A builder of machine-loading cells needs a pneumatic gripper with two swinging jaws that open until they lie flat, 180° apart. The robot can then drive straight over a part and leave without a sideways move, which saves time inside cramped machine tools. The parts are metal and sometimes oily (friction 0.17). If the air fails, a held part must not fall while the arm stands still. The cells run indoors in dust, but not under coolant jets.

The gripper must fit the builder's plates. At the base these use four M8 screws on 80 × 42 mm, with 12 mm centring sleeves on one diagonal. At either wide face they use two M10 screws 81 mm apart, with 15 mm sleeves. Each finger takes two M8 screws 20 mm apart, with 12 mm sleeves. Air connections are G1/8. Position is read by 24 V cylinder switches for type 8 T-slots.

| Need | Target or limit |
|---|---|
| Swing of each jaw | 90° |
| Payload, both jaws | 4 kg, held 100 mm from the jaws' axes |
| Grip per jaw there, 6 bar | at least 350 N |
| Air lost, arm at rest | 4 kg still held |
| Air supply | works at 4 to 8 bar |
| Time at 6 bar | open 0.6 s, close 0.4 s at most |
| Static load per jaw | 1,200 N lengthwise; 35 N m sideways |
| Play, jaws parallel | 0.15° at most |
| Size, closed, without fingers or fittings | 130 × 70 × 250 mm |
| Span, open | 280 mm at most |
| Mass | 4 kg at most |
| Temperature | 5 to 60 °C |
| Duty | 2 million cycles a year |
| Volume | 600 a year |
| Works cost | €450 at most |

## Design

## What the jaws must do

A grip of 350 N at 100 mm is 35 N m per jaw. At a friction of 0.17, two such jaws hold 2 × 0.17 × 350 = 119 N, three times the weight of 4 kg. This torque is needed only near parallel, where the part is held. Over the rest of the 90° the jaws carry just their fingers. A drive with high leverage at the end of closing and low leverage elsewhere therefore suits the job.

## One piston, two jaws, uneven leverage

One central piston moves a crosshead, and the crosshead moves both jaws. That keeps them in step and needs only one cylinder, which serves the cost limit.

| Drive from crosshead to jaw | Result at the brief's limits |
|---|---|
| Rack and two pinions | With 690 N per jaw, 35 N m needs a 51 mm pitch radius, so 90° takes 80 mm of stroke. That is 44 mm more than the curved slot needs, and makes the closed gripper about 268 mm tall, against 250. |
| Roller in a straight slot | 83 mm of piston travel per radian at parallel, but only 52 at 5° open. |
| Roller in a curved slot | Also 83 at parallel, and 61 at 5°. Chosen. |

The roller sits 17.5 mm inside and 19.5 mm below the jaw's pivot when the jaws are parallel. The slot leans 16.5° from the rod's line there and has a radius of 60 mm. It acts as a wedge when closed and as a lever when open, and completes 90° in 36.44 mm of lift. A further 3.05 mm downward takes the jaws 2° past parallel, so the work stops the jaws before the piston reaches its cap.

## Bore and spring settle each other

The spring must close the jaws without air, yet 4 bar must still open them. It has 3.8 mm wire, 8.5 active coils and a rate of about 6.2 N/mm. It gives about 290 N at parallel and 520 N open.

- A 40 mm bore gives 503 N at 4 bar and cannot hold the jaws open.
- A 63 mm bore with 6 mm walls is 75 mm deep, over the 70 mm limit.
- A 50 mm bore gives 785 N at 4 bar and fits a 62 mm body.

Closing at 6 bar, the ring area round the 14 mm rod gives 1,086 N. With the spring, each jaw gets (1,086 + 290)/2 × 0.083 = 57 N m before friction.

The spring alone gives 290/2 × 0.083 = 12 N m, or 120 N at the finger. Two fingers then hold 41 N by friction, against a weight of 39 N. A spring that gave the full 35 N m would need 840 N at parallel, and 4 bar could not open it. By this sum the chosen spring only just holds the part, at rest and at parallel; at 5° open it falls short. So a pilot-operated check valve with a hand vent sits directly on the closing port at the side, where no plate can cover it. At 5° open, where the spring gives about 330 N, even 4 bar trapped there makes (724 + 330)/2 × 0.061 = 32 N m per jaw, and the fingers hold 2 × 0.17 × 320 = 109 N. Its holding time must be tested, and its effect on the stroke times and on opening at 4 bar.

## When one jaw meets the work first

At 8 bar the rod pulls with 1,448 + 290 = 1,740 N. If one jaw takes all of it, the roller load is 1,740/sin 16.5° = 6.1 kN, of which 5.9 kN acts sideways.

- **Roller:** a full ring of needles on an 8 mm hardened pin. Its static rating is estimated at 8.8 kN, still to be confirmed.
- **Crosshead:** two tongues run in ways in the housing and keep the side force off the rod. Their contact area is 2 × 6.1 × 10.8 = 132 mm², so the mean pressure is 45 MPa.
- **Pivot pin:** roller, finger and lengthwise loads together reach about 8 kN. Over a 10 mm pin in double shear that is 51 MPa.

A sideways moment on a jaw goes into its flanks, which run in a 22 mm slot with 0.05 mm play. Over two thirds of 39 mm of flank height, 35 N m makes a couple of 1.3 kN. With the jaws open only about 23.4 mm of flank lies in the slot, and the couple is 2.2 kN. The cover bridges the slot and ties its walls together.

## Play without costly tolerances

At parallel the roller acts on a lever of 23.7 mm. The plays are 0.01 mm at the roller, 0.004 in the needles, 0.01 at the pivot and 0.02 at the ways. Together they give about 0.044/23.7 rad = 0.11°. Holding every piece to such fits outright would strain the cost limit. Pins and rollers are instead ground, sorted in 0.005 mm steps and paired. Each crosshead's tongues are ground to their own housing. The price is that housing and crosshead are replaced as a pair.

## Pieces cut from bar

At 600 a year a casting die would still leave the bore, slot, ways and ports to machine, so the metal pieces, except the spring, are cut from stock. This also serves the €450 aim.

| Piece | Material | Process and what it asks |
|---|---|---|
| Housing | aluminium 6061-T6 | milled, bore honed, hard-anodised; rounded pocket corners for cutters |
| Cover | aluminium 6061-T6 | milled, anodised |
| Jaws | 16MnCr5 | milled soft, case-hardened, ground on flanks, bore and slot |
| Pivot pins, cam rollers | 100Cr6 | turned, hardened, ground, sorted |
| Crosshead | 42CrMo4, quenched and tempered | milled, tongues ground |
| Piston rod | stainless steel 420 | turned, socket broached, ground |
| Piston, end cap, spring guide | aluminium 6061-T6 | turned, anodised; the piston's spring cup milled |
| Closing spring | SiCr spring steel | coiled, ends ground, shot-peened, preset |
| Buffers | NBR | die-cut from sheet |

Seals, O-rings, guide band, magnet ring, composite bushes, needle bearings, dowels, circlip, check valve, screws and plugs are bought.

## Air in, position out

Hoses connect at the right narrow side: the lower port opens the jaws and the upper closes them. The closing hose screws into the check valve's own G1/8 inlet. A tee on the lower port feeds the valve's pilot through a short tube; both come in the box. Each chamber also has a plugged port in front and one in the base. A 1.3 mm restrictor behind all three sets the speed whichever is used. If the front port is to close the jaws, valve and plug change places; the closing port in the base stays plugged, as air fed there would bypass the valve. The piston seal stays above the lower inlet and the piston below the upper one, so no inlet edge cuts a seal.

There are no cables inside. The piston's magnet works switches in T-slots on front and back. Rubber buffers stand 0.5 mm proud at both ends of the stroke, then metal meets metal.

## Putting it together against the spring

1. Fit the rod seal, then press in the spring guide with its bush and buffer.
2. Put in the spring, then the piston with its rod. A screw jack bolted to the base threads drives them home.
3. Lower the crosshead, with its rollers, down the ways and screw it to the rod. It now holds the spring.
4. Slide each jaw's open slot over its roller, press in the pivot pin and lock it with a set screw.
5. With a block between the jaws, remove the jack and fit end cap and circlip unloaded.
6. Fit cover, plugs and restrictors, then the check valve.

Two plugged holes let grease into the front way; the rear one is greased at assembly. The spring holds about ½ × 6.2 × 44² N mm = 6 J even when shut. For dismantling, the block goes back between the jaws first, since the end cap may be carrying the spring. Then the trapped air is let out by the check valve's hand vent, the cap is drawn and the jack bolted on, before the crosshead's screw is loosened.

## Verdicts

| Target | Verdict |
|---|---|
| Swing 90° | met, 90° |
| Payload 4 kg; grip 350 N | met near parallel: 570 N there and about 430 N at 5° open, before friction; missed beyond about 8° open |
| 4 kg held without air | by the spring alone, to be tested at parallel: 41 N against 39 N before friction; missed at 5° open, with about 35 N; not enough in motion. With 4 bar trapped, 109 N at 5° open before friction; holding time to be tested |
| 4 to 8 bar | to be tested: at 4 bar only about 2 N m per jaw is left in mid-opening, so heavy fingers may stall; a limit for their weight and reach must be worked out |
| Times | to be tested: estimated 0.5 s open, 0.36 s close |
| 1,200 N; 35 N m | to be tested together with the grip: bush pressure 1,200/(2 × 10 × 10) = 6 MPa alone, 40 MPa at the full 8 kN; flank couple up to 2.2 kN |
| Play 0.15° | not yet shown: 0.11° at parallel when new, but up to 0.010 mm from the sorting steps and 0.008 mm from 60 °C at the ways make it 0.062/23.7 rad = 0.15°, before wear. The ways need a closer fit, and wear must be tested; more in mid-stroke |
| Closed size | met, 118 × 62 × 224.5 mm; the check valve, a fitting, stands 26 mm out from the body's right side |
| Open span | met, 253 mm |
| Mass | met, 3.6 kg |
| 5 to 60 °C; 2 million cycles a year | to be tested |
| Plates, fingers, air, switches | met in their sizes, all as given; the magnet's field at the switches is to be tested |
| 600 a year | met by processes without casting dies |
| €450 | not costed; served by one cylinder, bar stock, sorting and bought bearings. Part prices and machining and assembly times must be added up before release |

Two more points stay open. Grip falls quickly away from parallel, to about 11 N m per jaw at 45°. The fingers must therefore be made to each part's width, to meet it within 5° of parallel; other widths need other fingers. Whether that suits the cells must still be asked of the builder. The jaw slot has no boot, so dust can reach the cams. It must get one, unless an endurance run in dust shows that cams and ways last without it.

The fingers are the builder's own pieces, so the model has none. The gripper's instructions set their limit: 5° is 8.7 mm per jaw at 100 mm. Each set must be ready before its part is first lifted. The check valve's holding test holds up release. The brief names no holding time, so the builder must also set one; none is agreed so far.

design.py (build123d, millimetres) builds the pieces and their assembly, and ends with product, the parts list, where each made piece names the folder of its shop programs. Its other words: bodies: what moves as one, the first standing still; joins: how the copies of a body hold; joints: a tree, each at 0 in the pose drawn; flexible: thin and springy; stops: copies that meet at the end of a range; loops: pins that close a linkage; springs: their two ends; order: each copy with the way it comes from, and how far; show: about six seconds of the product at work; stands: false if it is held, hung or bolted down; mounted: what a wall, door or bench holds; yearly: how many are made in a year; spec: the ratings, loads, sizes and flows of such a product; drives: what moves each axis; tools: tool points with their payload; tolerances: datums, sizes and fits that matter, by piece. Part 1 of 2:

FILE: design.py
"""Pneumatic radial gripper, size 50: two jaws swing 90 degrees each, and a spring keeps them shut without air."""
import math
from collections import namedtuple

from build123d import *


Thread = namedtuple("Thread", "d pitch core")  # major diameter, pitch, tap drill
Tapped = namedtuple("Tapped", "thread length depth")  # the thread's length and the drill's depth, from the face
Seat = namedtuple("Seat", "d depth")

M4, M5, M6, M8, M10 = Thread(4, 0.7, 3.3), Thread(5, 0.8, 4.2), Thread(6, 1, 5), Thread(8, 1.25, 6.8), Thread(10, 1.5, 8.5)
M8_FINE, M10_FINE = Thread(8, 1, 7), Thread(10, 1, 9)
G_EIGHTH = Thread(9.728, 0.907, 8.8)  # ISO 228 G1/8
M6_CLEAR, M6_HEAD_BORE = 6.6, 11  # DIN 974 for an ISO 4762 screw
M6_HEAD_D, M6_HEAD_H = 10, 6
EDGE = 0.4  # broken edges and the mouths of seats
MOUTH = 0.1  # a countersink reaches this far past the thread
DRILL_POINT = 140
MATCHED_PLAY = 0.01  # off pins and rollers, which are graded to their bushes and slots: with the guide's, 0.1 degree at a closed jaw
GROUND_PLAY = 0.03  # off the shaft, in other ground fits
PILOT_PLAY = 0.05  # off the shaft, in turned pilots
DOWEL_TIGHT = 0.02  # pins are pressed into holes reamed this much under

# Housing, outside
BODY_W, BODY_H = 104, 108.5
HEAD_W, HEAD_TOP = 118, 172.5
DEPTH = 62  # of body and head alike, so that a plate lies flat on either face
CROWN_R, HEAD_CORNER_R = 95, 2
JAW_SLOT_W, JAW_SLOT_Z = 22, 129
PIVOT_X, PIVOT_Z, PIVOT_D = 44, 142, 10
GREASE_X, GREASE_Z = 5.75, 141
GREASE_HOLE = Tapped(M5, 11, 11)  # into the crosshead's guide
CROSS_X, CROSS_Z = 40.5, 99
CROSS_HOLE = Tapped(M10, DEPTH / 2, DEPTH / 2)  # from each face, so right through
CROSS_SEAT = Seat(15, 3)  # H8, for a 15 mm centring sleeve
SENSOR_X, SENSOR_END_Z, SENSOR_MOUTH_W, SENSOR_DEPTH = 18.75, 102, 5.5, 6
SENSOR_W, SENSOR_LIP = 6.5, 1.5  # T-slot for type 8 cylinder switches
BASE_X, BASE_Y = 40, 21
BASE_HOLE = Tapped(M8, 18, 23)
SLEEVE_SEAT = Seat(12, 2.6)  # H8, for a 12 mm centring sleeve

# Air ways: each chamber has a side port, a plugged front port and a plugged base port on one gallery, and one restrictor behind all three
PORT_X, OPEN_PORT_Z, CLOSE_PORT_Z = 36.5, 32.5, 72.5
PORT_PLUG_SUNK = 2
FRONT_PORT = Tapped(G_EIGHTH, 13, 16)
SIDE_PORT = Tapped(G_EIGHTH, 9, 19)
SIDE_OPEN_Z, SIDE_CLOSE_Z = 16, 78  # no seal or band rubs over their inlets
GALLERY_Y, GALLERY_PAST, GALLERY_THREAD = 8, 5, 10.5
OPEN_GALLERY = Tapped(M8_FINE, GALLERY_THREAD, OPEN_PORT_Z + GALLERY_PAST)
CLOSE_GALLERY = Tapped(M8_FINE, GALLERY_THREAD, SIDE_CLOSE_Z)
BASE_PLUG_SUNK = 0.5
LINK_D, INLET_D, INLET_DEPTH = 5, 2.5, 29.5
RESTRICTOR_HOLE = Tapped(M4, 25.2, 26.4)  # in the floor of each side port
RESTRICTOR_SUNK, RESTRICTOR_L, RESTRICTOR_BORE = 20, 4, 1.3  # about 0.5 s to open and 0.36 s to close at 6 bar

# Cam: a curved slot, open at its far end, that passes inside the pivot: a wedge when closed and a lever when open.
# The piston travels 92 mm a radian with the jaws shut, 83 parallel, 61 at 5 degrees and 22 open.
CAM_IN, CAM_DOWN = 17.5, 19.5  # the cam pin from the pivot, jaws parallel
CAM_LEAN, CAM_R = math.radians(16.5), 60  # the slot's angle from the rod's line there, and its radius
CAM_SLOT_W, CAM_RUN_OUT, CAM_OVERHANG = 16, 0.5, 3
SWING, OVERTRAVEL = 90, 2  # degrees open, and past parallel, so that the work stops the jaws and not the piston
CAM_CENTRE = (-CAM_IN - CAM_R * math.cos(CAM_LEAN), -CAM_DOWN + CAM_R * math.sin(CAM_LEAN))


def piston_lift(jaw_angle):
    """How far the piston stands above its place with parallel jaws."""
    (x, z), turn = CAM_CENTRE, math.radians(jaw_angle)
    x, z = x * math.cos(turn) + z * math.sin(turn), z * math.cos(turn) - x * math.sin(turn)
    return CAM_DOWN + z - math.sqrt(CAM_R**2 - (x + CAM_IN) ** 2)


def along_cam(drop):
    """How far along its slot the roller is from its place with parallel jaws, when it stands that far below the pivot."""
    apart = math.hypot(*CAM_CENTRE)
    here, parallel = (math.acos((apart**2 + CAM_R**2 - CAM_IN**2 - d**2) / (2 * apart * CAM_R)) for d in (drop, CAM_DOWN))
    return CAM_R * (here - parallel)


STROKE, RESERVE = (math.floor(100 * abs(piston_lift(angle))) / 100 for angle in (SWING, -OVERTRAVEL))  # 36.44 up and 3.05 down
CAM_NEAR, CAM_MOUTH = along_cam(0) - CAM_RUN_OUT, along_cam(CAM_DOWN + RESERVE) + CAM_OVERHANG
CAM_X, CAM_Z = PIVOT_X - CAM_IN, PIVOT_Z - CAM_DOWN
CAM_PIN_D = 8  # ISO 8734
NEEDLE_OD, NEEDLE_L = 12, 10  # F-810, a drawn cup with a full ring of needles
NEEDLE_TIGHT, NEEDLE_PLAY = 0.04, 0.004  # in the middle grade of roller, and on the cam pin once pressed in

# Housing, inside
BORE = 50
CLIP_BORE, CLIP_GROOVE_D, CLIP_GROOVE_W, CLIP_Z, CLIP_T = 53, 56, 2.15, 4.5, 2  # DIN 472 53 x 2
CAP_BORE, CAP_BORE_TOP = 51.5, 17.5  # wider than the piston seal, which so passes the lower inlet untouched
CAP_SEAT_Z, LEAD_D, LEAD_ANGLE = 8.5, 52.4, 30  # the cap's shoulder, and the lead-ins for the seals
CAP_LEAD, BORE_LEAD = (step / 2 / math.tan(math.radians(LEAD_ANGLE)) for step in (LEAD_D - CAP_BORE, CAP_BORE - BORE))
ROOF_Z, SEAL_SEAT_Z, WALL_TOP_Z = 106.5, 116.5, 119  # the dividing wall
ROD_D, ROD_CLEAR = 14, 14.5
ROD_SEAL_OD, ROD_SEAL_H = 22, 5
CHAMBER_X, POCKET_IN, POCKET_OUT, POCKET_Z, POCKET_R = 51, 12.5, 44, 110, 8.5  # room for the jaws' arms
WAY_W, WAY_Y, WAY_PLAY = 18, 17.5, 0.02  # the guide way in each wall of the slot, and how far its flanks are flat
WAY_PLACE = 0.011  # plus or minus, on each flank of the ways once coated; each crosshead is ground to its own housing
PIVOT_HOLE = Seat(PIVOT_D - MATCHED_PLAY - DOWEL_TIGHT, DEPTH - 2)  # the pin is pressed through both walls down to its floor
DRIFT_D = 6.8  # from the back, to press the pin out

# Cover
COVER_T, NOTCH_X, NOTCH_W, NOTCH_R = 10, 29, 22.5, 2.5
COVER_SCREW_Y, COVER_SCREW_SEAT = 21, Seat(M6_HEAD_BORE, 6.2)
COVER_SCREW_L = 16
COVER_HOLE = Tapped(M6, 14.5, 18)
LOCK_HOLE = Tapped(M6, HEAD_TOP - PIVOT_Z - 2, HEAD_TOP - PIVOT_Z)  # the front pair run on into the pivot bores
COVER_PLUG_HOLE = Tapped(M10_FINE, COVER_T, COVER_T)
DOWEL_X, DOWEL_D, DOWEL_L, DOWEL_PROUD, DOWEL_SPARE = 28, 4, 12, 4, 1.5  # ISO 8734
DOWEL_SLIP_D = 4.05

# Jaw, about its pivot: x outward, z along the pad
PAD_IN, PAD_OUT, PAD_TOP, PAD_FOOT = -6, 14.5, 82.5, 32.5
JAW_W = JAW_SLOT_W - 0.05  # the ground flanks run greased on the slot's hard-anodised walls, which take the side loads
HUB_R, BACK_R, JAW_FILLET = 12, 32, 6.5
ARM_W, BOSS_R, SHOULDER_Z, ROOT_R = 10, 9, 1, 0.5  # the arm is thinned to enter the crosshead's fork
INNER_TIP, OUTER_TIP, FLARE_L, FLARE_W = 2.5, 4.5, 1.2, 0.7  # the prongs at the slot's mouth, and its lead-in
FINGER_Z = (52, 72)
FINGER_HOLE = Tapped(M8, PAD_OUT - PAD_IN, PAD_OUT - PAD_IN)
JAW_BUSH_OD, JAW_BUSH_L, JAW_BUSH_SUNK, BUSH_WALL = 12, 10, 0.5, 1
PIVOT_L, PIVOT_LEAD, PIVOT_LEAD_ANGLE = PIVOT_HOLE.depth - 0.2, 1.5, 15
LOCK_GROOVE_D, LOCK_GROOVE_W, LOCK_GROOVE_FLANK = 9, 5.5, 1.2  # all round the pin, so that the set screw finds it at any turn
LOCK_SCREW_L, GREASE_PLUG_L = 8, 6

# Crosshead, about the middle between its pins
YOKE_W, FORK_W, FORK_X, EAR_X, EAR_R = 20, 10.7, 7.5, 10.5, 7.5
YOKE_TOP, YOKE_TOP_X, YOKE_UNDER, YOKE_FILLET = 12.5, 12, 0.5, 6.5
TONGUE_W, TONGUE_LEAD = WAY_W - WAY_PLAY, 0.6  # the tongues take the wedge's side force when one jaw meets the work first
YOKE_PILOT, YOKE_SCREW_SEAT, YOKE_SCREW_L = Seat(9, 3.5), Seat(M6_HEAD_BORE, M6_HEAD_H), 16
YOKE_FLOAT = 0.2  # on the rod's pilot: the guide ways centre the crosshead before its screw is tightened
CAM_PIN_L, ROLLER_L = YOKE_W, FORK_W - 0.3
ROLLER_BORE = NEEDLE_OD - NEEDLE_TIGHT  # grips and sizes the drawn cup; graded to its cup and pin
ROLLER_SWELL = 0.01  # the tread grows by this as the cup goes in
ROLLER_D = CAM_SLOT_W - MATCHED_PLAY - ROLLER_SWELL

# End cap, buffers and piston
CAP_Z = CLIP_Z + CLIP_T
CAP_H, CAP_FLANGE_H, CAP_DISH = 8, 1.8, Seat(43, 4)  # the dish's floor stops the piston past parallel
CAP_BOSS_D, CAP_BOSS_H, CAP_PULL_HOLE = 16, 6, Tapped(M5, 5.5, 7.5)  # to grip the cap and to draw it
CAP_RING, CAP_CORD = 47, 2
CAP_GROOVE_D, CAP_GROOVE_Z, CAP_GROOVE_W = 48.3, 3.7, 2.7
BUFFER_OD, BUFFER_ID, BUFFER_T = 24.6, 18.6, 3  # 60 Shore A
BUFFER_SEAT = Seat(24, 2.5)  # its rim is the metal stop, which is met when the buffer is squeezed by a sixth
PISTON_Z = CAP_Z + CAP_H - CAP_DISH.depth + RESERVE
PISTON_D, PISTON_H, PISTON_LEAD = 49.4, 25, 1
STOP_D, STOP_H, FOOT_D, FOOT_H = 30, 0.5, 42, 5.5  # the piston's foot dips into the cap, which gives the spring its length
SEAL_GROOVE, MAGNET_GROOVE, BAND_GROOVE = (42, 8, 4), (43, 13.5, 3.5), (47, 18.5, 5)  # root diameter, start, width
CUP_D, CUP_FLOOR, PISTON_HUB_D = 39, 3.5, 28.5  # the hub meets the rim of the spring guide's buffer seat
ROD_SOCKET = Seat(ROD_D, 5.5)

# Piston rod, from its threaded end
ROD_THREAD_L, ROD_RELIEF_D, ROD_RELIEF_W = 14, 8.5, 2
ROD_Z = PISTON_Z + PISTON_H - ROD_SOCKET.depth - ROD_THREAD_L
ROD_RING, ROD_CORD = 11, 1.5
ROD_GROOVE_D, ROD_GROOVE_Z, ROD_GROOVE_W = 11.6, 15.8, 2.1
ROD_SHOULDER = CAM_Z + YOKE_UNDER - ROD_Z
ROD_SPIGOT_L, ROD_LEAD = 3, 0.8
ROD_TAPER_L, ROD_TAPER_ANGLE = 1.4, 20  # leads the rod into its bush and seal
ROD_TAPER_DROP = ROD_TAPER_L * math.tan(math.radians(ROD_TAPER_ANGLE))
ROD_L = ROD_SHOULDER + ROD_SPIGOT_L
ROD_HOLE = Tapped(M6, 15, 18.5)
ROD_KEY, ROD_KEY_DEPTH, ROD_KEY_HOLE = 5, 5, 7  # a hexagon socket, to tighten the rod in the piston

# Closing spring: 294 N with parallel jaws and 522 N open, 540 to 960 MPa in shot-peened, preset SiCr wire; and its guide
SPRING_WIRE, SPRING_OD, SPRING_COILS, SPRING_FREE = 3.8, 38, 8.5, 135
GUIDE_FLANGE_D, GUIDE_FLANGE_T, GUIDE_D = 40, 1.5, 29.5
GUIDE_PILOT_H, GUIDE_TIGHT = 4.5, 0.04  # pressed into the rod seal's recess
ROD_BUSH_OD, ROD_BUSH_L = 16, 15
GUIDE_Z = PISTON_Z + PISTON_H + STROKE
GUIDE_L = ROOF_Z - GUIDE_Z
SPRING_Z = PISTON_Z + CUP_FLOOR
SPRING_L = ROOF_Z - GUIDE_FLANGE_T - SPRING_Z

PLUG_L, PLUG_SOCKET = 8, 4

# Places that repeat
SIDES = (1, -1)
CROSS_PLACES = [(side * CROSS_X, CROSS_Z) for side in SIDES]
PIVOT_PLACES = [(side * PIVOT_X, PIVOT_Z) for side in SIDES]
GREASE_PLACES = [(side * GREASE_X, GREASE_Z) for side in SIDES]
FRONT_PORTS = [(OPEN_PORT_Z, -GALLERY_Y), (CLOSE_PORT_Z, GALLERY_Y)]  # height, and the y of its gallery
SIDE_PORTS = [(-GALLERY_Y, SIDE_OPEN_Z), (GALLERY_Y, SIDE_CLOSE_Z)]
GALLERIES = [(-GALLERY_Y, OPEN_GALLERY), (GALLERY_Y, CLOSE_GALLERY)]
BASE_SEATS = [(side * BASE_X, side * BASE_Y) for side in SIDES]
BASE_PLAIN = [(side * BASE_X, -side * BASE_Y) for side in SIDES]
FRONT_SCREWS = [(side * PIVOT_X, -COVER_SCREW_Y) for side in SIDES]
REAR_SCREWS = [(side * PIVOT_X, COVER_SCREW_Y) for side in SIDES]
DOWEL_PLACES = [(side * DOWEL_X, side * COVER_SCREW_Y) for side in SIDES]

FRONT, BACK, RIGHT, LEFT, UP, DOWN = (0, -1, 0), (0, 1, 0), (1, 0, 0), (-1, 0, 0), (0, 0, 1), (0, 0, -1)
ON_FLOOR = (Align.CENTER, Align.CENTER, Align.MIN)


def facing(way, x, y, z):
    """A place at (x, y, z) whose z axis points that way."""
    return Location(Plane((x, y, z), x_dir=BACK if way[0] else RIGHT, z_dir=way))


def polar(radius, angle, centre=(0, 0)):
    return (centre[0] + radius * math.cos(angle), centre[1] + radius * math.sin(angle))


def point_length(d):
    return d / 2 / math.tan(math.radians(DRILL_POINT / 2))


def cutter(*section):
    """The room of a round hole below z = 0, from its (radius, depth) corners."""
    with BuildPart() as room:
        with BuildSketch(Plane.XZ):
            Polygon((0, -section[0][1]), *[(r, -depth) for r, depth in section], (0, -section[-1][1] - point_length(2 * section[-1][0])), align=None)
        revolve(axis=Axis.Z)
    return room.part


def drilled(d, depth, lead=0):
    return cutter((d / 2 + lead, 0), (d / 2, lead), (d / 2, depth)) if lead else cutter((d / 2, 0), (d / 2, depth))


def tapped(hole, sunk=0):
    """A tapped hole with its countersink, which lies on the floor of a seat if it is sunk."""
    r, core = hole.thread.d / 2, hole.thread.core / 2
    below = [(core, hole.length), (core, hole.depth)] if hole.depth > hole.length else []
    return cutter((r + MOUTH, sunk), (r, sunk + MOUTH), (r, hole.length), *below)


def seated(seat, corner=0):
    """A flat-bottomed seat with a lead-in; in a hardened piece its floor has a round corner."""
    with BuildPart() as room:
        with BuildSketch(Plane.XZ) as section:
            Polygon((0, 0), (seat.d / 2 + EDGE, 0), (seat.d / 2, -EDGE), (seat.d / 2, -seat.depth), (0, -seat.depth), align=None)
            if corner:
                fillet(nearest(section.vertices(), seat.d / 2, -seat.depth), corner)
        revolve(axis=Axis.Z)
    return room.part


def nearest(shapes, *point):
    return shapes.sort_by_distance(point)[0]


def rim(part, d, z):
    """The round edge of that diameter at that height."""
    return part.edges().filter_by(GeomType.CIRCLE).filter_by(lambda e: abs(e.radius - d / 2) < 0.01 and abs(e.arc_center.Z - z) < 0.01)


def head_outline():
    """Flat front and back, and crowned sides."""
    with BuildSketch() as outline:
        Rectangle(2 * HEAD_W, DEPTH)
        for side in SIDES:
            with Locations(Pos(side * (HEAD_W / 2 - CROWN_R), 0) * Rot(Z=90)):
                Circle(CROWN_R, mode=Mode.INTERSECT)
        fillet(outline.vertices().filter_by(lambda v: abs(v.Y) > DEPTH / 4), HEAD_CORNER_R)
    return outline.sketch


def guide_ways(grown=0):
    """Both ways as one pocket across the jaw slot."""
    with BuildSketch() as ways:
        RectangleRounded(WAY_W + 2 * grown, 2 * (WAY_Y + POCKET_R + grown), POCKET_R + grown)
    return ways.sketch


def make_housing():
    with BuildPart() as housing:
        # body and head; the head's broken lower edge runs across front and back as a fine line
        Box(BODY_W, DEPTH, BODY_H, align=ON_FLOOR)
        chamfer(housing.edges().filter_by(Axis.Z) + housing.edges().group_by(Axis.Z)[0], EDGE)
        with BuildPart() as head:
            extrude(Plane.XY.offset(BODY_H) * head_outline(), HEAD_TOP - BODY_H)
            chamfer(head.edges().group_by(Axis.Z)[0] + head.edges().group_by(Axis.Z)[-1], EDGE)

        # jaw slot, with the cam chamber under it and the crosshead's guide ways in its walls
        with Locations((0, 0, JAW_SLOT_Z)):
            Box(2 * HEAD_W, JAW_SLOT_W, HEAD_TOP, align=ON_FLOOR, mode=Mode.SUBTRACT)
        with BuildSketch(Plane.XY.offset(HEAD_TOP)):
            Rectangle(2 * HEAD_W, JAW_SLOT_W + 2 * EDGE)
        extrude(amount=-EDGE, taper=45, mode=Mode.SUBTRACT)
        with BuildSketch(Plane.XY.offset(WALL_TOP_Z)):
            RectangleRounded(2 * CHAMBER_X, JAW_SLOT_W, POCKET_R)
        extrude(amount=JAW_SLOT_Z - WALL_TOP_Z, mode=Mode.SUBTRACT)
        with BuildSketch(Plane.XY.offset(POCKET_Z)):
            with GridLocations(POCKET_IN + POCKET_OUT, 0, 2, 1):
                RectangleRounded(POCKET_OUT - POCKET_IN, JAW_SLOT_W, POCKET_R)
        extrude(amount=WALL_TOP_Z - POCKET_Z, mode=Mode.SUBTRACT)
        extrude(Plane.XY.offset(WALL_TOP_Z) * guide_ways(), HEAD_TOP - WALL_TOP_Z, mode=Mode.SUBTRACT)
        loft([Plane.XY.offset(HEAD_TOP - EDGE) * guide_ways(), Plane.XY.offset(HEAD_TOP) * guide_ways(EDGE)], ruled=True, mode=Mode.SUBTRACT)

        # cylinder: ring groove, cap seat, bore and rod seal recess
        clip, cap, seal = CLIP_BORE / 2, CAP_BORE / 2, ROD_SEAL_OD / 2
        with BuildSketch(Plane.XZ):
            Polygon((0, 0), (clip + EDGE, 0), (clip, EDGE), (clip, CLIP_Z), (CLIP_GROOVE_D / 2, CLIP_Z), (CLIP_GROOVE_D / 2, CLIP_Z + CLIP_GROOVE_W),
                    (clip, CLIP_Z + CLIP_GROOVE_W), (clip, CAP_SEAT_Z), (LEAD_D / 2, CAP_SEAT_Z), (cap, CAP_SEAT_Z + CAP_LEAD), (cap, CAP_BORE_TOP),
                    (BORE / 2, CAP_BORE_TOP + BORE_LEAD), (BORE / 2, ROOF_Z), (seal + EDGE, ROOF_Z), (seal, ROOF_Z + EDGE), (seal, SEAL_SEAT_Z),
                    (ROD_CLEAR / 2, SEAL_SEAT_Z), (ROD_CLEAR / 2, WALL_TOP_Z), (0, WALL_TOP_Z), align=None)
        revolve(axis=Axis.Z, mode=Mode.SUBTRACT)

        # front and back: sensor slots and cross mounting holes
        for way in (FRONT, BACK):
            face_y = way[1] * DEPTH / 2
            for width, start in ((SENSOR_MOUTH_W, 0), (SENSOR_W, SENSOR_LIP)):
                with BuildSketch(Plane.XZ.offset(-face_y + way[1] * start)):
                    with GridLocations(2 * SENSOR_X, 0, 2, 1):
                        SlotCenterToCenter(2 * SENSOR_END_Z, width, rotation=90)
                extrude(amount=way[1] * (SENSOR_DEPTH - start), mode=Mode.SUBTRACT)
            with Locations(*[facing(way, x, face_y, z) for x, z in CROSS_PLACES]):
                add(seated(CROSS_SEAT), mode=Mode.SUBTRACT)
                add(tapped(CROSS_HOLE, CROSS_SEAT.depth), mode=Mode.SUBTRACT)

        # pivot bores and grease holes
        with Locations(*[facing(FRONT, x, -DEPTH / 2, z) for x, z in PIVOT_PLACES]):
            add(seated(PIVOT_HOLE), mode=Mode.SUBTRACT)
        with Locations(*[facing(BACK, x, DEPTH / 2, z) for x, z in PIVOT_PLACES]):
            add(drilled(DRIFT_D, DEPTH - PIVOT_HOLE.depth, EDGE), mode=Mode.SUBTRACT)
        with Locations(*[facing(FRONT, x, -DEPTH / 2, z) for x, z in GREASE_PLACES]):
            add(tapped(GREASE_HOLE), mode=Mode.SUBTRACT)

        # air ways
        for z, y in FRONT_PORTS:
            with Locations(facing(FRONT, PORT_X, -DEPTH / 2, z)):
                add(tapped(FRONT_PORT), mode=Mode.SUBTRACT)
                add(drilled(LINK_D, DEPTH / 2 + y), mode=Mode.SUBTRACT)
        with Locations(*[facing(RIGHT, BODY_W / 2, y, z) for y, z in SIDE_PORTS]):
            add(tapped(SIDE_PORT), mode=Mode.SUBTRACT)
            add(tapped(RESTRICTOR_HOLE), mode=Mode.SUBTRACT)
            add(drilled(INLET_D, INLET_DEPTH), mode=Mode.SUBTRACT)
        for y, gallery in GALLERIES:
            with Locations(facing(DOWN, PORT_X, y, 0)):
                add(tapped(gallery), mode=Mode.SUBTRACT)

        # base mounting
        with Locations(*[facing(DOWN, x, y, 0) for x, y in BASE_SEATS]):
            add(seated(SLEEVE_SEAT), mode=Mode.SUBTRACT)
            add(tapped(BASE_HOLE, SLEEVE_SEAT.depth), mode=Mode.SUBTRACT)
        with Locations(*[facing(DOWN, x, y, 0) for x, y in BASE_PLAIN]):
            add(tapped(BASE_HOLE), mode=Mode.SUBTRACT)

        # cover screws and dowels
        for places, room in ((FRONT_SCREWS, tapped(LOCK_HOLE)), (REAR_SCREWS, tapped(COVER_HOLE)),
                             (DOWEL_PLACES, drilled(DOWEL_D - DOWEL_TIGHT, DOWEL_L - DOWEL_PROUD + DOWEL_SPARE, EDGE))):
            with Locations(*[(x, y, HEAD_TOP) for x, y in places]):
                add(room, mode=Mode.SUBTRACT)
    return housing.part


def cover_outline():
    with BuildSketch() as outline:
        add(head_outline())
        with GridLocations(2 * NOTCH_X + HEAD_W, 0, 2, 1):
            RectangleRounded(HEAD_W, NOTCH_W, NOTCH_R, mode=Mode.SUBTRACT)
    return outline.sketch


def make_cover():
    with BuildPart() as cover:
        extrude(cover_outline(), COVER_T)
        chamfer(cover.edges().group_by(Axis.Z)[0] + cover.edges().group_by(Axis.Z)[-1], EDGE)
        with Locations(*[(x, y, COVER_T) for x, y in FRONT_SCREWS + REAR_SCREWS]):
            CounterBoreHole(M6_CLEAR / 2, COVER_SCREW_SEAT.d / 2, COVER_SCREW_SEAT.depth)
        with Locations((0, 0, COVER_T)):  # reaches the crosshead's screw
            add(tapped(COVER_PLUG_HOLE), mode=Mode.SUBTRACT)
        with Locations(*[facing(DOWN, x, y, 0) for x, y in DOWEL_PLACES]):
            add(drilled(DOWEL_SLIP_D, DOWEL_PROUD + DOWEL_SPARE, EDGE), mode=Mode.SUBTRACT)
    return cover.part


def on_cam(along, across=0):
    """A point of the jaw, measured along its cam slot toward the mouth, and from the slot's middle toward the pivot."""
    return polar(CAM_R + across, -CAM_LEAN - along / CAM_R, CAM_CENTRE)


PRONG_TIPS = on_cam(CAM_MOUTH, CAM_SLOT_W / 2 + OUTER_TIP), on_cam(CAM_MOUTH, -CAM_SLOT_W / 2 - INNER_TIP)


def jaw_outline():
    """Pad, hub, arm, and a round back that keeps the cover's notch shut."""
    outer, inner = PRONG_TIPS
    hub, back = (polar(r, math.atan2(tip[1], tip[0]) + turn * math.acos(r / math.hypot(*tip))) for tip, r, turn in ((outer, HUB_R, 1), (inner, BACK_R, -1)))
    neck = (HUB_R, PAD_FOOT - (PAD_OUT - HUB_R))
    throat = (PAD_IN, math.sqrt(BACK_R**2 - PAD_IN**2))
    with BuildSketch() as outline:
        with BuildLine():
            Polyline(throat, (PAD_IN, PAD_TOP), (PAD_OUT, PAD_TOP), (PAD_OUT, PAD_FOOT), neck, (HUB_R, 0))
            RadiusArc((HUB_R, 0), hub, HUB_R)
            Polyline(hub, outer, inner, back)
            RadiusArc(back, throat, BACK_R)
        make_face()
        fillet([nearest(outline.vertices(), *corner) for corner in (neck, throat)], JAW_FILLET)
        chamfer(outline.vertices().group_by(Axis.Y)[-1], EDGE)
    return outline.sketch


def cam_slot():
    half = CAM_SLOT_W / 2
    root, flare, lip = ([on_cam(along, side * across) for side in SIDES] for along, across in ((CAM_NEAR, half), (CAM_MOUTH - FLARE_L, half), (CAM_MOUTH + FLARE_L, half + 2 * FLARE_W)))
    with BuildSketch() as slot:
        with BuildLine():
            Polyline(flare[0], *lip, flare[1])
            for side, start, end in zip(SIDES, root, flare):
                RadiusArc(start, end, CAM_R + side * half)
            ThreePointArc(root[0], polar(half, math.pi / 2 - CAM_LEAN - CAM_NEAR / CAM_R, on_cam(CAM_NEAR)), root[1])
        make_face()
    return slot.sketch


def jaw_relief():
    """What comes off the front flank of the arm, where the crosshead's cheek passes."""
    reach = 1.5 * BACK_R
    corner = (-math.sqrt(BOSS_R**2 - SHOULDER_Z**2), SHOULDER_Z)
    with BuildPart() as relief:
        with BuildSketch(Plane.XZ.offset(ARM_W / 2)) as outline:
            with BuildLine():
                Polyline((0, -BOSS_R), (reach, -BOSS_R), (reach, -reach), (-reach, -reach), (-reach, SHOULDER_Z), corner)
                RadiusArc(corner, (0, -BOSS_R), -BOSS_R)
            make_face()
            fillet(nearest(outline.vertices(), *corner), JAW_FILLET)
        extrude(amount=JAW_W, dir=FRONT)
        fillet(relief.edges().group_by(Axis.Y)[-1], ROOT_R)
    return relief.part


def make_jaw():
    with BuildPart() as jaw:
        extrude(Plane.XZ * jaw_outline(), JAW_W / 2, both=True)
        add(jaw_relief(), mode=Mode.SUBTRACT)
        mirror(jaw_relief(), Plane.XZ, mode=Mode.SUBTRACT)
        chamfer(jaw.edges().group_by(Axis.Y)[0] + jaw.edges().group_by(Axis.Y)[-1], EDGE)
        (x0, z0), (x1, z1) = PRONG_TIPS  # the arm's end leads into the fork
        chamfer([nearest(jaw.edges(), (x0 + x1) / 2, side * ARM_W / 2, (z0 + z1) / 2) for side in SIDES], EDGE)
        extrude(Plane.XZ * cam_slot(), JAW_W, both=True, mode=Mode.SUBTRACT)
        with Locations(*[facing(way, 0, way[1] * JAW_W / 2, 0) for way in (FRONT, BACK)]):
            add(seated(Seat(JAW_BUSH_OD, JAW_W / 2)), mode=Mode.SUBTRACT)
        for way, x in ((LEFT, PAD_IN), (RIGHT, PAD_OUT)):  # fingers bolt to either face
            with Locations(*[facing(way, x, 0, z) for z in FINGER_Z]):
                add(seated(SLEEVE_SEAT, ROOT_R), mode=Mode.SUBTRACT)
                add(tapped(FINGER_HOLE, SLEEVE_SEAT.depth), mode=Mode.SUBTRACT)
    return jaw.part


def crosshead_outline():
    ear, top = (CAM_X, 0), (YOKE_TOP_X, YOKE_TOP)
    above = polar(EAR_R, math.atan2(YOKE_TOP, YOKE_TOP_X - CAM_X) - math.acos(EAR_R / math.dist(top, ear)), ear)
    under = (CAM_X - math.sqrt(EAR_R**2 - YOKE_UNDER**2), YOKE_UNDER)
    with BuildSketch() as outline:
        with BuildLine():
            Polyline(under, (0, YOKE_UNDER), (0, YOKE_TOP), top, above)
            ThreePointArc(above, (CAM_X + EAR_R, 0), under)
        make_face()
        fillet([nearest(outline.vertices(), *corner) for corner in (top, under)], YOKE_FILLET)
        mirror(about=Plane.YZ)
    return outline.sketch


def tongue_outline(width=TONGUE_W):
    with BuildSketch() as outline:
        with Locations((0, YOKE_UNDER)):
            Rectangle(width, YOKE_TOP - YOKE_UNDER, align=(Align.CENTER, Align.MIN))
        chamfer(outline.vertices(), TONGUE_LEAD)
    return outline.sketch


def make_crosshead():
    cheek, height = (YOKE_W - FORK_W) / 2, YOKE_TOP - YOKE_UNDER
    with BuildPart() as crosshead:
        extrude(Plane.XZ.offset(FORK_W / 2) * crosshead_outline(), cheek, dir=FRONT)  # a cheek, with a lead-in on both faces of its ears
        chamfer(crosshead.edges().group_by(Axis.Y)[0] + crosshead.edges().group_by(Axis.Y)[-1], EDGE)
        with Locations((0, -(FORK_W + cheek) / 2, YOKE_UNDER)):
            Box(2 * EAR_X, cheek, height, align=ON_FLOOR)
        extrude(Plane.XZ.offset(YOKE_W / 2) * tongue_outline(), WAY_Y - YOKE_W / 2, dir=FRONT)
        chamfer(crosshead.edges().group_by(Axis.Y)[0], EDGE)
        mirror(about=Plane.XZ)
        with Locations((0, 0, YOKE_UNDER)):  # the block between the forks
            Box(2 * FORK_X, FORK_W, height, align=ON_FLOOR)
        with Locations(*[facing(way, side * CAM_X, way[1] * YOKE_W / 2, 0) for side in SIDES for way in (FRONT, BACK)]):
            add(seated(Seat(CAM_PIN_D - DOWEL_TIGHT, YOKE_W / 2)), mode=Mode.SUBTRACT)
        with Locations(facing(DOWN, 0, 0, YOKE_UNDER)):
            add(seated(YOKE_PILOT), mode=Mode.SUBTRACT)
        with Locations((0, 0, YOKE_TOP)):
            CounterBoreHole(M6_CLEAR / 2, YOKE_SCREW_SEAT.d / 2, YOKE_SCREW_SEAT.depth)
    return crosshead.part


LOCK_GROOVE_AT = PIVOT_HOLE.depth - DEPTH / 2 + COVER_SCREW_Y
PIVOT_LEAD_DROP = PIVOT_LEAD * math.tan(math.radians(PIVOT_LEAD_ANGLE))


def make_pivot_pin():
    """Its lead at z = 0."""
    r, floor = (PIVOT_D - MATCHED_PLAY) / 2, LOCK_GROOVE_W / 2
    with BuildPart() as pin:
        Cylinder(r, PIVOT_L, align=ON_FLOOR)
        chamfer(rim(pin, 2 * r, 0), PIVOT_LEAD, PIVOT_LEAD_DROP, reference=pin.faces().filter_by(GeomType.CYLINDER)[0])
        chamfer(rim(pin, 2 * r, PIVOT_L), EDGE)
        with BuildSketch(Plane.XZ):
            with Locations((0, LOCK_GROOVE_AT)):
                Polygon((LOCK_GROOVE_D / 2, floor), (LOCK_GROOVE_D / 2, -floor), (r, -floor - LOCK_GROOVE_FLANK), (r, floor + LOCK_GROOVE_FLANK), align=None)
        revolve(axis=Axis.Z, mode=Mode.SUBTRACT)
    return pin.part


def make_cam_roller():
    with BuildPart() as roller:
        Cylinder(ROLLER_D / 2, ROLLER_L)
        Hole(ROLLER_BORE / 2)
        chamfer(roller.edges().filter_by(GeomType.CIRCLE), EDGE)
    return roller.part


def make_piston():
    with BuildPart() as piston:
        for d, start, end in ((STOP_D, 0, STOP_H), (FOOT_D, STOP_H, FOOT_H), (PISTON_D, FOOT_H, PISTON_H)):
            with Locations((0, 0, start)):
                Cylinder(d / 2, end - start, align=ON_FLOOR)
        chamfer(rim(piston, PISTON_D, FOOT_H) + rim(piston, PISTON_D, PISTON_H), PISTON_LEAD / 2)
        chamfer(rim(piston, FOOT_D, STOP_H), PISTON_LEAD)
        with BuildSketch(Plane.XZ):
            for root, start, width in (SEAL_GROOVE, MAGNET_GROOVE, BAND_GROOVE):
                with Locations((root / 2, start)):
                    Rectangle(BORE - root, width, align=Align.MIN)
            with Locations((PISTON_HUB_D / 2, CUP_FLOOR)):  # the spring's cup
                Rectangle((CUP_D - PISTON_HUB_D) / 2, PISTON_H, align=Align.MIN)
        revolve(axis=Axis.Z, mode=Mode.SUBTRACT)
        chamfer(rim(piston, CUP_D, PISTON_H) + rim(piston, PISTON_HUB_D, PISTON_H), EDGE)
        with Locations((0, 0, PISTON_H)):
            add(seated(ROD_SOCKET), mode=Mode.SUBTRACT)
            Hole(M10_FINE.d / 2)
        with Locations(facing(DOWN, 0, 0, 0)):
            add(seated(BUFFER_SEAT), mode=Mode.SUBTRACT)
    return piston.part


def make_piston_rod():
    rod_d, spigot_d = ROD_D - GROUND_PLAY, YOKE_PILOT.d - YOKE_FLOAT
    with BuildPart() as rod:
        for d, start, end in ((M10_FINE.d, 0, ROD_THREAD_L), (rod_d, ROD_THREAD_L, ROD_SHOULDER), (spigot_d, ROD_SHOULDER, ROD_L)):
            with Locations((0, 0, start)):
                Cylinder(d / 2, end - start, align=ON_FLOOR)
        chamfer(rim(rod, rod_d, ROD_SHOULDER), ROD_TAPER_L, ROD_TAPER_DROP, reference=rod.faces().filter_by(GeomType.CYLINDER).sort_by(SortBy.AREA)[-1])
        chamfer(rim(rod, M10_FINE.d, 0), ROD_LEAD)
        chamfer(rim(rod, rod_d, ROD_THREAD_L) + rim(rod, spigot_d, ROD_L), EDGE)
        with BuildSketch(Plane.XZ):  # thread relief and O-ring groove
            for root, start, width in ((ROD_RELIEF_D, ROD_THREAD_L - ROD_RELIEF_W, ROD_RELIEF_W), (ROD_GROOVE_D, ROD_GROOVE_Z, ROD_GROOVE_W)):
                with Locations((root / 2, start)):
                    Rectangle(ROD_D, width, align=Align.MIN)
        revolve(axis=Axis.Z, mode=Mode.SUBTRACT)
        with BuildSketch():
            RegularPolygon(ROD_KEY / 2, 6, major_radius=False)
        extrude(amount=ROD_KEY_DEPTH, mode=Mode.SUBTRACT)
        with Locations(facing(DOWN, 0, 0, 0)):
            add(drilled(ROD_KEY, ROD_KEY_HOLE, EDGE), mode=Mode.SUBTRACT)
        with Locations((0, 0, ROD_L)):
            add(tapped(ROD_HOLE), mode=Mode.SUBTRACT)
    return rod.part


def make_end_cap():
    flange, spigot, boss = (CLIP_BORE - 2 * PILOT_PLAY) / 2, (CAP_BORE - 2 * PILOT_PLAY) / 2, CAP_BOSS_D / 2
    with BuildPart() as cap:
        with BuildSketch(Plane.XZ):
            Polygon((0, -CAP_BOSS_H), (boss, -CAP_BOSS_H), (boss, 0), (flange, 0), (flange, CAP_FLANGE_H), (spigot, CAP_FLANGE_H), (spigot, CAP_H), (0, CAP_H), align=None)
            with Locations((CAP_GROOVE_D / 2, CAP_GROOVE_Z)):
                Rectangle(CAP_BORE - CAP_GROOVE_D, CAP_GROOVE_W, align=Align.MIN, mode=Mode.SUBTRACT)
        revolve(axis=Axis.Z)
        chamfer(rim(cap, 2 * spigot, CAP_H) + rim(cap, CAP_BOSS_D, -CAP_BOSS_H), EDGE)
        with Locations((0, 0, CAP_H)):
            add(seated(CAP_DISH), mode=Mode.SUBTRACT)
        with Locations(facing(DOWN, 0, 0, -CAP_BOSS_H)):
            add(tapped(CAP_PULL_HOLE), mode=Mode.SUBTRACT)
    return cap.part


def make_spring_guide():
    """Closes the rod seal's recess, carries the rod bush, centres the spring and stops the piston when the jaws are open."""
    pilot_d, top = ROD_SEAL_OD + GUIDE_TIGHT, GUIDE_L + GUIDE_PILOT_H
    with BuildPart() as guide:
        for d, start, height in ((GUIDE_D, 0, GUIDE_L), (GUIDE_FLANGE_D, GUIDE_L - GUIDE_FLANGE_T, GUIDE_FLANGE_T), (pilot_d, GUIDE_L, GUIDE_PILOT_H)):
            with Locations((0, 0, start)):
                Cylinder(d / 2, height, align=ON_FLOOR)
        chamfer(rim(guide, GUIDE_D, 0) + rim(guide, pilot_d, top), EDGE)
        Hole(ROD_CLEAR / 2)
        with Locations((0, 0, top)):
            add(seated(Seat(ROD_BUSH_OD, ROD_BUSH_L)), mode=Mode.SUBTRACT)
        with Locations(facing(DOWN, 0, 0, 0)):
            add(seated(BUFFER_SEAT), mode=Mode.SUBTRACT)
        chamfer(rim(guide, ROD_CLEAR, BUFFER_SEAT.depth), EDGE)
    return guide.part


def ring(outer, inner, height, split=0):
    with BuildPart() as piece:
        with BuildSketch():
            Circle(outer / 2)
            Circle(inner / 2, mode=Mode.SUBTRACT)
            if split:
                Rectangle(outer, split, align=(Align.MAX, Align.CENTER), mode=Mode.SUBTRACT)
        extrude(amount=height)
    return piece.part


def make_buffer():
    return ring(BUFFER_OD, BUFFER_ID, BUFFER_T)


def make_closing_spring():
    """The room that its coils take with the jaws parallel."""
    return ring(SPRING_OD, SPRING_OD - 2 * SPRING_WIRE, SPRING_L)


# Bought parts
PISTON_SEAL_W, PISTON_SEAL_WAIST, PISTON_SEAL_SQUEEZE = 3.4, 2.2, 0.5
MAGNET_OD, MAGNET_W, BAND_W, RING_SPLIT = 49, 3.3, 4.8, 1.5
CLIP_LUG, CLIP_B, CLIP_HOLE, CLIP_GAP = 6.7, 4.9, 2.5, 7.6  # DIN 472
BUSH_LEAD, BUSH_JOINT = 0.6, 0.2  # ISO 3547
NEEDLE_D, NEEDLE_COUNT, NEEDLE_WALL = 1.5, 19, 0.5
VALVE_D, VALVE_H, VALVE_BORE, VALVE_STEM_L = 16, 26, 5, 6  # the check valve on the closing port
VALVE_VENT_D, VALVE_VENT_H = 6, 3
VALVE_ARM_D, VALVE_ARM_L, VALVE_ARM_Z = 14, 20, 9
VALVE_INLET, VALVE_PILOT, VALVE_PILOT_Z = Tapped(G_EIGHTH, 8, 10), Tapped(M5, 4, 5), 18
BUSH_LEAD_DROP = BUSH_LEAD * math.tan(math.radians(20))


def make_piston_seal():
    """A waisted double-acting ring with a round lip, drawn unsqueezed."""
    root, lip = SEAL_GROOVE[0] / 2, BORE / 2 + PISTON_SEAL_SQUEEZE
    with BuildPart() as seal:
        with BuildSketch(Plane.XZ):
            with Locations((root, 0)):
                RectangleRounded(PISTON_SEAL_WAIST, PISTON_SEAL_W, PISTON_SEAL_W / 6, align=(Align.MIN, Align.CENTER))
            with Locations(((root + lip + 0.5) / 2, 0)):
                SlotOverall(lip - root - 0.5, PISTON_SEAL_WAIST)
        revolve(axis=Axis.Z)
    return seal.part


def make_rod_seal():
    """A U-cup as fitted: heel at z = 0, lips toward +z."""
    r, w, h = ROD_D / 2, (ROD_SEAL_OD - ROD_D) / 2, ROD_SEAL_H
    half = [(0, 0.55), (0.2, 1), (0.38, 1), (0.5, 0.82), (0.45, 0.4), (0.48, 0.06), (0.43, 0)]
    with BuildPart() as seal:
        with BuildSketch(Plane.XZ):
            Polygon(*[(r + w * (0.5 - a), h * b) for a, b in half], *[(r + w * (0.5 + a), h * b) for a, b in half[:0:-1]], align=None)
        revolve(axis=Axis.Z)
    return seal.part


def make_magnet():
    return ring(MAGNET_OD, MAGNET_GROOVE[0], MAGNET_W, RING_SPLIT)


def make_guide_band():
    return ring(BORE - 2 * GROUND_PLAY, BAND_GROOVE[0], BAND_W, RING_SPLIT)


def o_ring(bore, cord):
    with BuildPart() as piece:
        Torus((bore + cord) / 2, cord / 2)
    return piece.part


def wrapped_bush(outer, length):
    bore = outer - 2 * BUSH_WALL
    with BuildPart() as bush:
        Cylinder(outer / 2, length, align=ON_FLOOR)
        chamfer(bush.edges().filter_by(GeomType.CIRCLE), BUSH_LEAD, BUSH_LEAD_DROP, reference=bush.faces().filter_by(GeomType.CYLINDER)[0])
        Hole(bore / 2)
        chamfer(rim(bush, bore, 0) + rim(bush, bore, length), 0.2 * BUSH_WALL)
        with Locations((0, -outer / 2, 0)):
            Box(BUSH_JOINT, outer, 3 * length, mode=Mode.SUBTRACT)
    return bush.part


def make_needle_cup():
    with BuildPart() as cup:
        Cylinder(NEEDLE_OD / 2, NEEDLE_L)
        fillet(cup.edges().filter_by(GeomType.CIRCLE), 0.8 * NEEDLE_WALL)
        Cylinder(NEEDLE_OD / 2 - NEEDLE_WALL, NEEDLE_L - 2 * NEEDLE_WALL, mode=Mode.SUBTRACT)
        Hole(CAM_PIN_D / 2 + 0.2 * NEEDLE_D)
    return cup.part


def make_needles():
    """A full ring of needles, and the grease that keeps them in their cup."""
    middle, length = (CAM_PIN_D + NEEDLE_D) / 2, NEEDLE_L - 2 * NEEDLE_WALL - 0.2
    with BuildPart() as needles:
        Cylinder(middle + 0.2 * NEEDLE_D, length)
        Hole(middle - 0.2 * NEEDLE_D)
        with PolarLocations(middle, NEEDLE_COUNT):
            Cylinder(NEEDLE_D / 2, length)
    return needles.part


def make_retaining_ring():
    outer = CLIP_GROOVE_D / 2
    reach, across = outer - CLIP_LUG + CLIP_HOLE, CLIP_GAP / 2 + CLIP_HOLE
    turn = math.asin(across / reach)
    with BuildPart() as clip:
        with BuildSketch() as flat:
            Circle(outer + CLIP_B)
            with Locations((0, -0.2 * CLIP_B)):
                Circle(outer - 0.8 * CLIP_B, mode=Mode.SUBTRACT)
            with Locations(Rot(Z=math.degrees(turn))):
                with Locations((-CLIP_GAP / 4, -outer)):
                    Rectangle(2 * CLIP_HOLE + CLIP_GAP / 2, 2 * CLIP_LUG)
            mirror(about=Plane.YZ)
            Circle(outer, mode=Mode.INTERSECT)
            Rectangle(CLIP_GAP, 2 * outer, align=(Align.CENTER, Align.MAX), mode=Mode.SUBTRACT)
            fillet(flat.vertices(), 0.2 * CLIP_B)
            with Locations(*[(side * across, -reach * math.cos(turn)) for side in SIDES]):
                Circle(CLIP_HOLE / 2, mode=Mode.SUBTRACT)
        extrude(amount=CLIP_T)
    return clip.part


def dowel(d, length):
    """ISO 8734, its lead at z = 0."""
    lead = 0.2 * d
    with BuildPart() as pin:
        with BuildSketch(Plane.XZ) as section:
            Polygon((0, 0), (d / 2 - lead * math.tan(math.radians(15)), 0), (d / 2, lead), (d / 2, length), (0, length), align=None)
            fillet(nearest(section.vertices(), d / 2, length), 0.08 * d)
        revolve(axis=Axis.Z)
    return pin.part


def socket_floor(key, depth):
    """The cone at the bottom of a hexagon socket."""
    return drilled(key - 0.1, depth)


def cap_screw(length):
    """ISO 4762 M6, the underside of its head at z = 0."""
    with BuildPart() as screw:
        Cylinder(M6_HEAD_D / 2, M6_HEAD_H, align=ON_FLOOR)
        with Locations((0, 0, -length)):
            Cylinder(M6.d / 2, length, align=ON_FLOOR)
        chamfer(rim(screw, M6_HEAD_D, M6_HEAD_H), 0.5)
        chamfer(rim(screw, M6.d, -length), 0.6)
        with BuildSketch(Plane.XY.offset(M6_HEAD_H)):
            RegularPolygon(2.5, 6, major_radius=False)
        extrude(amount=-3.3, mode=Mode.SUBTRACT)
    return screw.part


def set_screw(thread, length):
    """ISO 4026, its top at z = 0."""
    with BuildPart() as screw:
        with Locations((0, 0, -length)):
            Cylinder(thread.d / 2, length, align=ON_FLOOR)
        chamfer(rim(screw, thread.d, -length), 0.6)
        chamfer(rim(screw, thread.d, 0), 0.3)
        with BuildSketch():
            RegularPolygon(thread.d / 4, 6, major_radius=False, rotation=30)
        extrude(amount=-0.39 * length, mode=Mode.SUBTRACT)
        add(socket_floor(thread.d / 2, 0.39 * length), mode=Mode.SUBTRACT)
    return screw.part


def make_restrictor():
    with BuildPart() as restrictor:
        add(set_screw(M4, RESTRICTOR_L))
        Hole(RESTRICTOR_BORE / 2)
    return restrictor.part


def socket_plug(thread, key):
    """Headless, with a parallel thread so that it can lie below the face; its top at z = 0."""
    with BuildPart() as plug:
        with Locations((0, 0, -PLUG_L / 2)):
            Cylinder(thread.d / 2, PLUG_L)
        chamfer(plug.edges().filter_by(GeomType.CIRCLE), 0.6 * thread.pitch)
        with BuildSketch():
            RegularPolygon(key / 2, 6, major_radius=False)
        extrude(amount=-PLUG_SOCKET, mode=Mode.SUBTRACT)
        add(socket_floor(key, PLUG_SOCKET), mode=Mode.SUBTRACT)
    return plug.part


def make_check_valve():
    """Drawn shut, its collar at z = 0: inlet toward -y, pilot port opposite, hand vent on top."""
    body_h = VALVE_H - VALVE_VENT_H
    with BuildPart() as valve:
        Cylinder(VALVE_D / 2, body_h, align=ON_FLOOR)
        with Locations((0, 0, -VALVE_STEM_L)):
            Cylinder(G_EIGHTH.d / 2, VALVE_STEM_L, align=ON_FLOOR)
        chamfer(rim(valve, G_EIGHTH.d, -VALVE_STEM_L), 0.6 * G_EIGHTH.pitch)
        chamfer(rim(valve, VALVE_D, body_h), EDGE)
        with Locations((0, 0, body_h)):
            Cylinder(VALVE_VENT_D / 2, VALVE_VENT_H, align=ON_FLOOR)
        with Locations(facing(FRONT, 0, 0, VALVE_ARM_Z)):
            Cylinder(VALVE_ARM_D / 2, VALVE_ARM_L, align=ON_FLOOR)
        with Locations(facing(FRONT, 0, -VALVE_ARM_L, VALVE_ARM_Z)):
            add(tapped(VALVE_INLET), mode=Mode.SUBTRACT)
        with Locations(facing(BACK, 0, VALVE_D / 2, VALVE_PILOT_Z)):
            add(tapped(VALVE_PILOT), mode=Mode.SUBTRACT)
        with Locations(facing(DOWN, 0, 0, -VALVE_STEM_L)):
            add(drilled(VALVE_BORE, 2 * VALVE_STEM_L), mode=Mode.SUBTRACT)
    return valve.part


def in_groove(groove, width=0):
    """The place of a ring of that width in the middle of a groove of the piston."""
    return Location((0, 0, PISTON_Z + groove[1] + (groove[2] - width) / 2))

if __name__ == "__main__":
    jaw, pivot_pin, cam_roller, buffer = make_jaw(), make_pivot_pin(), make_cam_roller(), make_buffer()
    jaw_bush, needle_cup, needles = wrapped_bush(JAW_BUSH_OD, JAW_BUSH_L), make_needle_cup(), make_needles()
    cam_pin, cover_dowel, cover_screw = dowel(CAM_PIN_D, CAM_PIN_L), dowel(DOWEL_D, DOWEL_L), cap_screw(COVER_SCREW_L)
    lock_screw, grease_plug = set_screw(M6, LOCK_SCREW_L), set_screw(M5, GREASE_PLUG_L)
    port_plug, base_plug, restrictor = socket_plug(G_EIGHTH, 5), socket_plug(M8_FINE, 4), make_restrictor()
    flanks = [(x, way, z) for x, z in PIVOT_PLACES for way in (FRONT, BACK)]
    cams = [facing(FRONT, side * CAM_X, 0, CAM_Z) for side in SIDES]
    lock_z = PIVOT_Z + LOCK_GROOVE_D / 2 + LOCK_SCREW_L
    assembly = Compound(children=[
        Location() * make_housing(),  # Housing-1
        Location((0, 0, HEAD_TOP)) * make_cover(),  # Cover-1
        Location((PIVOT_X, 0, PIVOT_Z)) * jaw,  # Jaw-1
        Location((-PIVOT_X, 0, PIVOT_Z), (0, 0, 180)) * jaw,  # Jaw-2
        *[facing(FRONT, x, PIVOT_HOLE.depth - DEPTH / 2, z) * pivot_pin for x, z in PIVOT_PLACES],  # Pivot pin
        *[facing(way, x, way[1] * (JAW_W / 2 - JAW_BUSH_SUNK - JAW_BUSH_L), z) * jaw_bush for x, way, z in flanks],  # Jaw bush
        *[Location((x, y, lock_z)) * lock_screw for x, y in FRONT_SCREWS],  # Pivot lock screw
        Location((0, 0, CAM_Z)) * make_crosshead(),  # Crosshead-1
        *[facing(FRONT, side * CAM_X, CAM_PIN_L / 2, CAM_Z) * cam_pin for side in SIDES],  # Cam pin
        *[place * cam_roller for place in cams],  # Cam roller
        *[place * needle_cup for place in cams],  # Needle cup
        *[place * needles for place in cams],  # Needles
        Location((0, 0, CAM_Z + YOKE_TOP - YOKE_SCREW_SEAT.depth)) * cap_screw(YOKE_SCREW_L),  # Crosshead screw-1
        Location((0, 0, ROD_Z)) * make_piston_rod(),  # Piston rod-1
        Location((0, 0, ROD_Z + ROD_GROOVE_Z + ROD_GROOVE_W / 2)) * o_ring(ROD_RING, ROD_CORD),  # Rod O-ring-1
        Location((0, 0, PISTON_Z)) * make_piston(),  # Piston-1
        in_groove(SEAL_GROOVE) * make_piston_seal(),  # Piston seal-1
        in_groove(MAGNET_GROOVE, MAGNET_W) * make_magnet(),  # Magnet ring-1
        in_groove(BAND_GROOVE, BAND_W) * make_guide_band(),  # Guide band-1
        Location((0, 0, SPRING_Z)) * make_closing_spring(),  # Closing spring-1
        Location((0, 0, GUIDE_Z)) * make_spring_guide(),  # Spring guide-1
        Location((0, 0, ROOF_Z + GUIDE_PILOT_H - ROD_BUSH_L)) * wrapped_bush(ROD_BUSH_OD, ROD_BUSH_L),  # Rod bush-1
        facing(DOWN, 0, 0, SEAL_SEAT_Z) * make_rod_seal(),  # Rod seal-1
        Location((0, 0, CAP_Z)) * make_end_cap(),  # End cap-1
        Location((0, 0, CAP_Z + CAP_GROOVE_Z + CAP_GROOVE_W / 2)) * o_ring(CAP_RING, CAP_CORD),  # Cap O-ring-1
        Location((0, 0, CLIP_Z)) * make_retaining_ring(),  # Retaining ring-1
        *[Location((0, 0, z + BUFFER_SEAT.depth - BUFFER_T)) * buffer for z in (PISTON_Z, GUIDE_Z)],  # Buffer
        *[Location((x, y, HEAD_TOP + DOWEL_PROUD - DOWEL_L)) * cover_dowel for x, y in DOWEL_PLACES],  # Cover dowel
        *[Location((x, y, HEAD_TOP + COVER_T - COVER_SCREW_SEAT.depth)) * cover_screw for x, y in FRONT_SCREWS + REAR_SCREWS],  # Cover screw
        Location((0, 0, HEAD_TOP + COVER_T)) * socket_plug(M10_FINE, 5),  # Cover plug-1
        *[facing(FRONT, x, -DEPTH / 2, z) * grease_plug for x, z in GREASE_PLACES],  # Grease plug
        *[facing(FRONT, PORT_X, PORT_PLUG_SUNK - DEPTH / 2, z) * port_plug for z, _ in FRONT_PORTS],  # Port plug
        *[facing(DOWN, PORT_X, y, BASE_PLUG_SUNK) * base_plug for y, _ in GALLERIES],  # Base plug
        *[facing(RIGHT, BODY_W / 2 - RESTRICTOR_SUNK, y, z) * restrictor for y, z in SIDE_PORTS],  # Restrictor
        facing(RIGHT, BODY_W / 2, GALLERY_Y, SIDE_CLOSE_Z) * make_check_valve(),  # Check valve-1
    ])

RATED_BAR, MOST_BAR, CLOSING_SECONDS = 6, 8, 0.355
JAW_NEWTONS, JAW_SIDE_NM = 1200, 35  # static ratings of one jaw
JAW_MOST_NM = 80  # each jaw just past parallel, from the highest pressure and the spring, before friction
NEEDLE_BEARING = f"full-complement drawn cup needle bearing F-810, {CAM_PIN_D} x {NEEDLE_OD} x {NEEDLE_L}, greased"
PISTON_AREA = math.pi * BORE**2 / 4
BUSH_MATERIAL = "mild steel strip with sintered bronze and PTFE lining"


def copies(name, *numbers):
    return [f"{name}-{n}" for n in numbers]


def put(names, way, travel):
    return {"put": names, "from": way, "travel": travel}


def thread_of(thread, male, start, way, length):
    return [{"male": male, "d": thread.d, "pitch": thread.pitch, "from": list(start), "to": list(Vector(start) + Vector(way) * length)}]


PLUG_THREADS = sum([thread_of(G_EIGHTH, False, (PORT_X, -DEPTH / 2, z), BACK, FRONT_PORT.length) for z, _ in FRONT_PORTS]
                   + [thread_of(M8_FINE, False, (PORT_X, y, 0), UP, GALLERY_THREAD) for y, _ in GALLERIES]
                   + [thread_of(G_EIGHTH, False, (BODY_W / 2, GALLERY_Y, SIDE_CLOSE_Z), LEFT, SIDE_PORT.length)], [])


def bought_plug(size, thread, key, grams):
    return {"bought": f"headless screw plug {size}, {PLUG_L} long, steel, hexagon socket {key}, thread coated with locking sealant", "material": "mild steel S235", "finish": "zinc steel", "grams": grams,
            "threads": thread_of(thread, True, (0, 0, 0), DOWN, PLUG_L)}


def jaw_steps(n):
    return [{"put": [f"Jaw-{n}"]}, put([f"Jaw bush-{2 * n - 1}"], FRONT, 20), put([f"Jaw bush-{2 * n}"], BACK, 20)]


def roller_steps(n):
    return [{"put": [f"Cam roller-{n}"]}, put([f"Needle cup-{n}", f"Needles-{n}"], FRONT, 15)]


def jaw_way(side):
    """Off its roller along the slot, then straight up."""
    along = polar(CAM_MOUTH + CAM_SLOT_W / 2, math.pi / 2 - CAM_LEAN - (CAM_MOUTH - FLARE_L) / CAM_R / 2)
    return [[side * along[0], 0, along[1]], [0, 0, 60]]


product = {
    "name": "Pneumatic radial gripper, size 50, with closing spring",
    "yearly": 600,
    "pieces": {
        "Housing": {"folder": "housing", "material": "aluminium 6061-T6", "finish": "anodised aluminium", "threads": PLUG_THREADS},
        "Cover": {"folder": "cover", "material": "aluminium 6061-T6", "finish": "anodised aluminium", "threads": thread_of(M10_FINE, False, (0, 0, 0), UP, COVER_T)},
        "Jaw": {"folder": "jaw", "material": "case-hardening steel 16MnCr5", "finish": "ground steel"},
        "Pivot pin": {"folder": "pivot_pin", "material": "bearing steel 100Cr6", "finish": "ground steel"},
        "Crosshead": {"folder": "crosshead", "material": "alloy steel 42CrMo4", "finish": "blackened steel"},  # quenched and tempered bar
        "Cam roller": {"folder": "cam_roller", "material": "bearing steel 100Cr6", "finish": "ground steel"},
        "Piston rod": {"folder": "piston_rod", "material": "stainless steel 420", "finish": "stainless steel",  # quenched and tempered bar, 600 MPa yield
                       "threads": thread_of(M10_FINE, True, (0, 0, 0), UP, ROD_THREAD_L - ROD_RELIEF_W)},
        "Piston": {"folder": "piston", "material": "aluminium 6061-T6", "finish": "anodised aluminium", "threads": thread_of(M10_FINE, False, (0, 0, 0), UP, PISTON_H - ROD_SOCKET.depth)},
        "End cap": {"folder": "end_cap", "material": "aluminium 6061-T6", "finish": "anodised aluminium"},
        "Spring guide": {"folder": "spring_guide", "material": "aluminium 6061-T6", "finish": "anodised aluminium"},
        "Closing spring": {"folder": "closing_spring", "material": "spring steel", "finish": "blackened steel"},  # VDSiCr valve-spring wire to EN 10270-2
        "Buffer": {"folder": "buffer", "material": "rubber NBR", "finish": "black rubber"},
        "Piston seal": {"bought": "pneumatic piston seal 50 x 42 x 3.4, double-acting, polyurethane", "material": "polyurethane rubber 80 shore a", "finish": "blue", "grams": 2},
        "Rod seal": {"bought": "rod seal 14 x 22 x 5, polyurethane u-cup", "material": "polyurethane 93 shore a", "finish": "blue", "grams": 1.09},
        "Guide band": {"bought": "piston guide band 50 x 47 x 4.8, split", "material": "PTFE", "finish": "brown plastic", "grams": 2.4, "flexible": True},
        "Magnet ring": {"bought": "cylinder magnet ring 49 x 43 x 3.3, rubber-bonded neodymium, remanence 0.45 T, magnetised along, split",
                        "material": "rubber NBR with neodymium", "finish": "dark grey rubber", "grams": 6.9},
        "Cap O-ring": {"bought": f"ORING {CAP_RING}x{CAP_CORD}", "material": "rubber NBR"},
        "Rod O-ring": {"bought": f"ORING {ROD_RING}x{ROD_CORD}", "material": "rubber NBR"},
        "Rod bush": {"bought": "wrapped composite bush 14 x 16 x 15", "material": BUSH_MATERIAL, "finish": "tin-plated steel", "grams": 5.3},
        "Jaw bush": {"bought": "wrapped composite bush 10 x 12 x 10", "material": BUSH_MATERIAL, "finish": "tin-plated steel", "grams": 2.59},
        "Needle cup": {"bought": NEEDLE_BEARING, "material": "case-hardened sheet steel", "finish": "bright steel", "grams": 1.7},
        "Needles": {"bought": NEEDLE_BEARING, "material": "bearing steel 100Cr6", "finish": "bright steel", "grams": 2.3},
        "Retaining ring": {"bought": "bore circlip DIN 472 53 x 2, groove 56 x 2.15", "material": "spring steel", "finish": "blackened spring steel", "grams": 9.2, "flexible": True},
        "Cam pin": {"bought": "hardened dowel pin 8 m6 x 20, steel, ISO 8734", "material": "hardened steel, 60 HRC", "finish": "ground steel", "grams": 7.89},
        "Cover dowel": {"bought": "hardened dowel pin 4 m6 x 12, steel, ISO 8734", "material": "hardened steel, 60 HRC", "finish": "ground steel", "grams": 1.18},
        "Cover screw": {"bought": f"ISO4762 M6x{COVER_SCREW_L}", "finish": "zinc steel"},
        "Crosshead screw": {"bought": f"ISO4762 M6x{YOKE_SCREW_L}"},
        "Pivot lock screw": {"bought": f"ISO4026 M6x{LOCK_SCREW_L}"},
        "Grease plug": {"bought": f"ISO4026 M5x{GREASE_PLUG_L}", "finish": "zinc steel"},
        "Restrictor": {"bought": f"orifice set screw M4 x {RESTRICTOR_L}, bore {RESTRICTOR_BORE}, brass, hexagon socket 2, thread coated with locking sealant",
                       "material": "brass CW617N", "finish": "brass", "grams": 0.3, "threads": thread_of(M4, True, (0, 0, 0), DOWN, RESTRICTOR_L)},
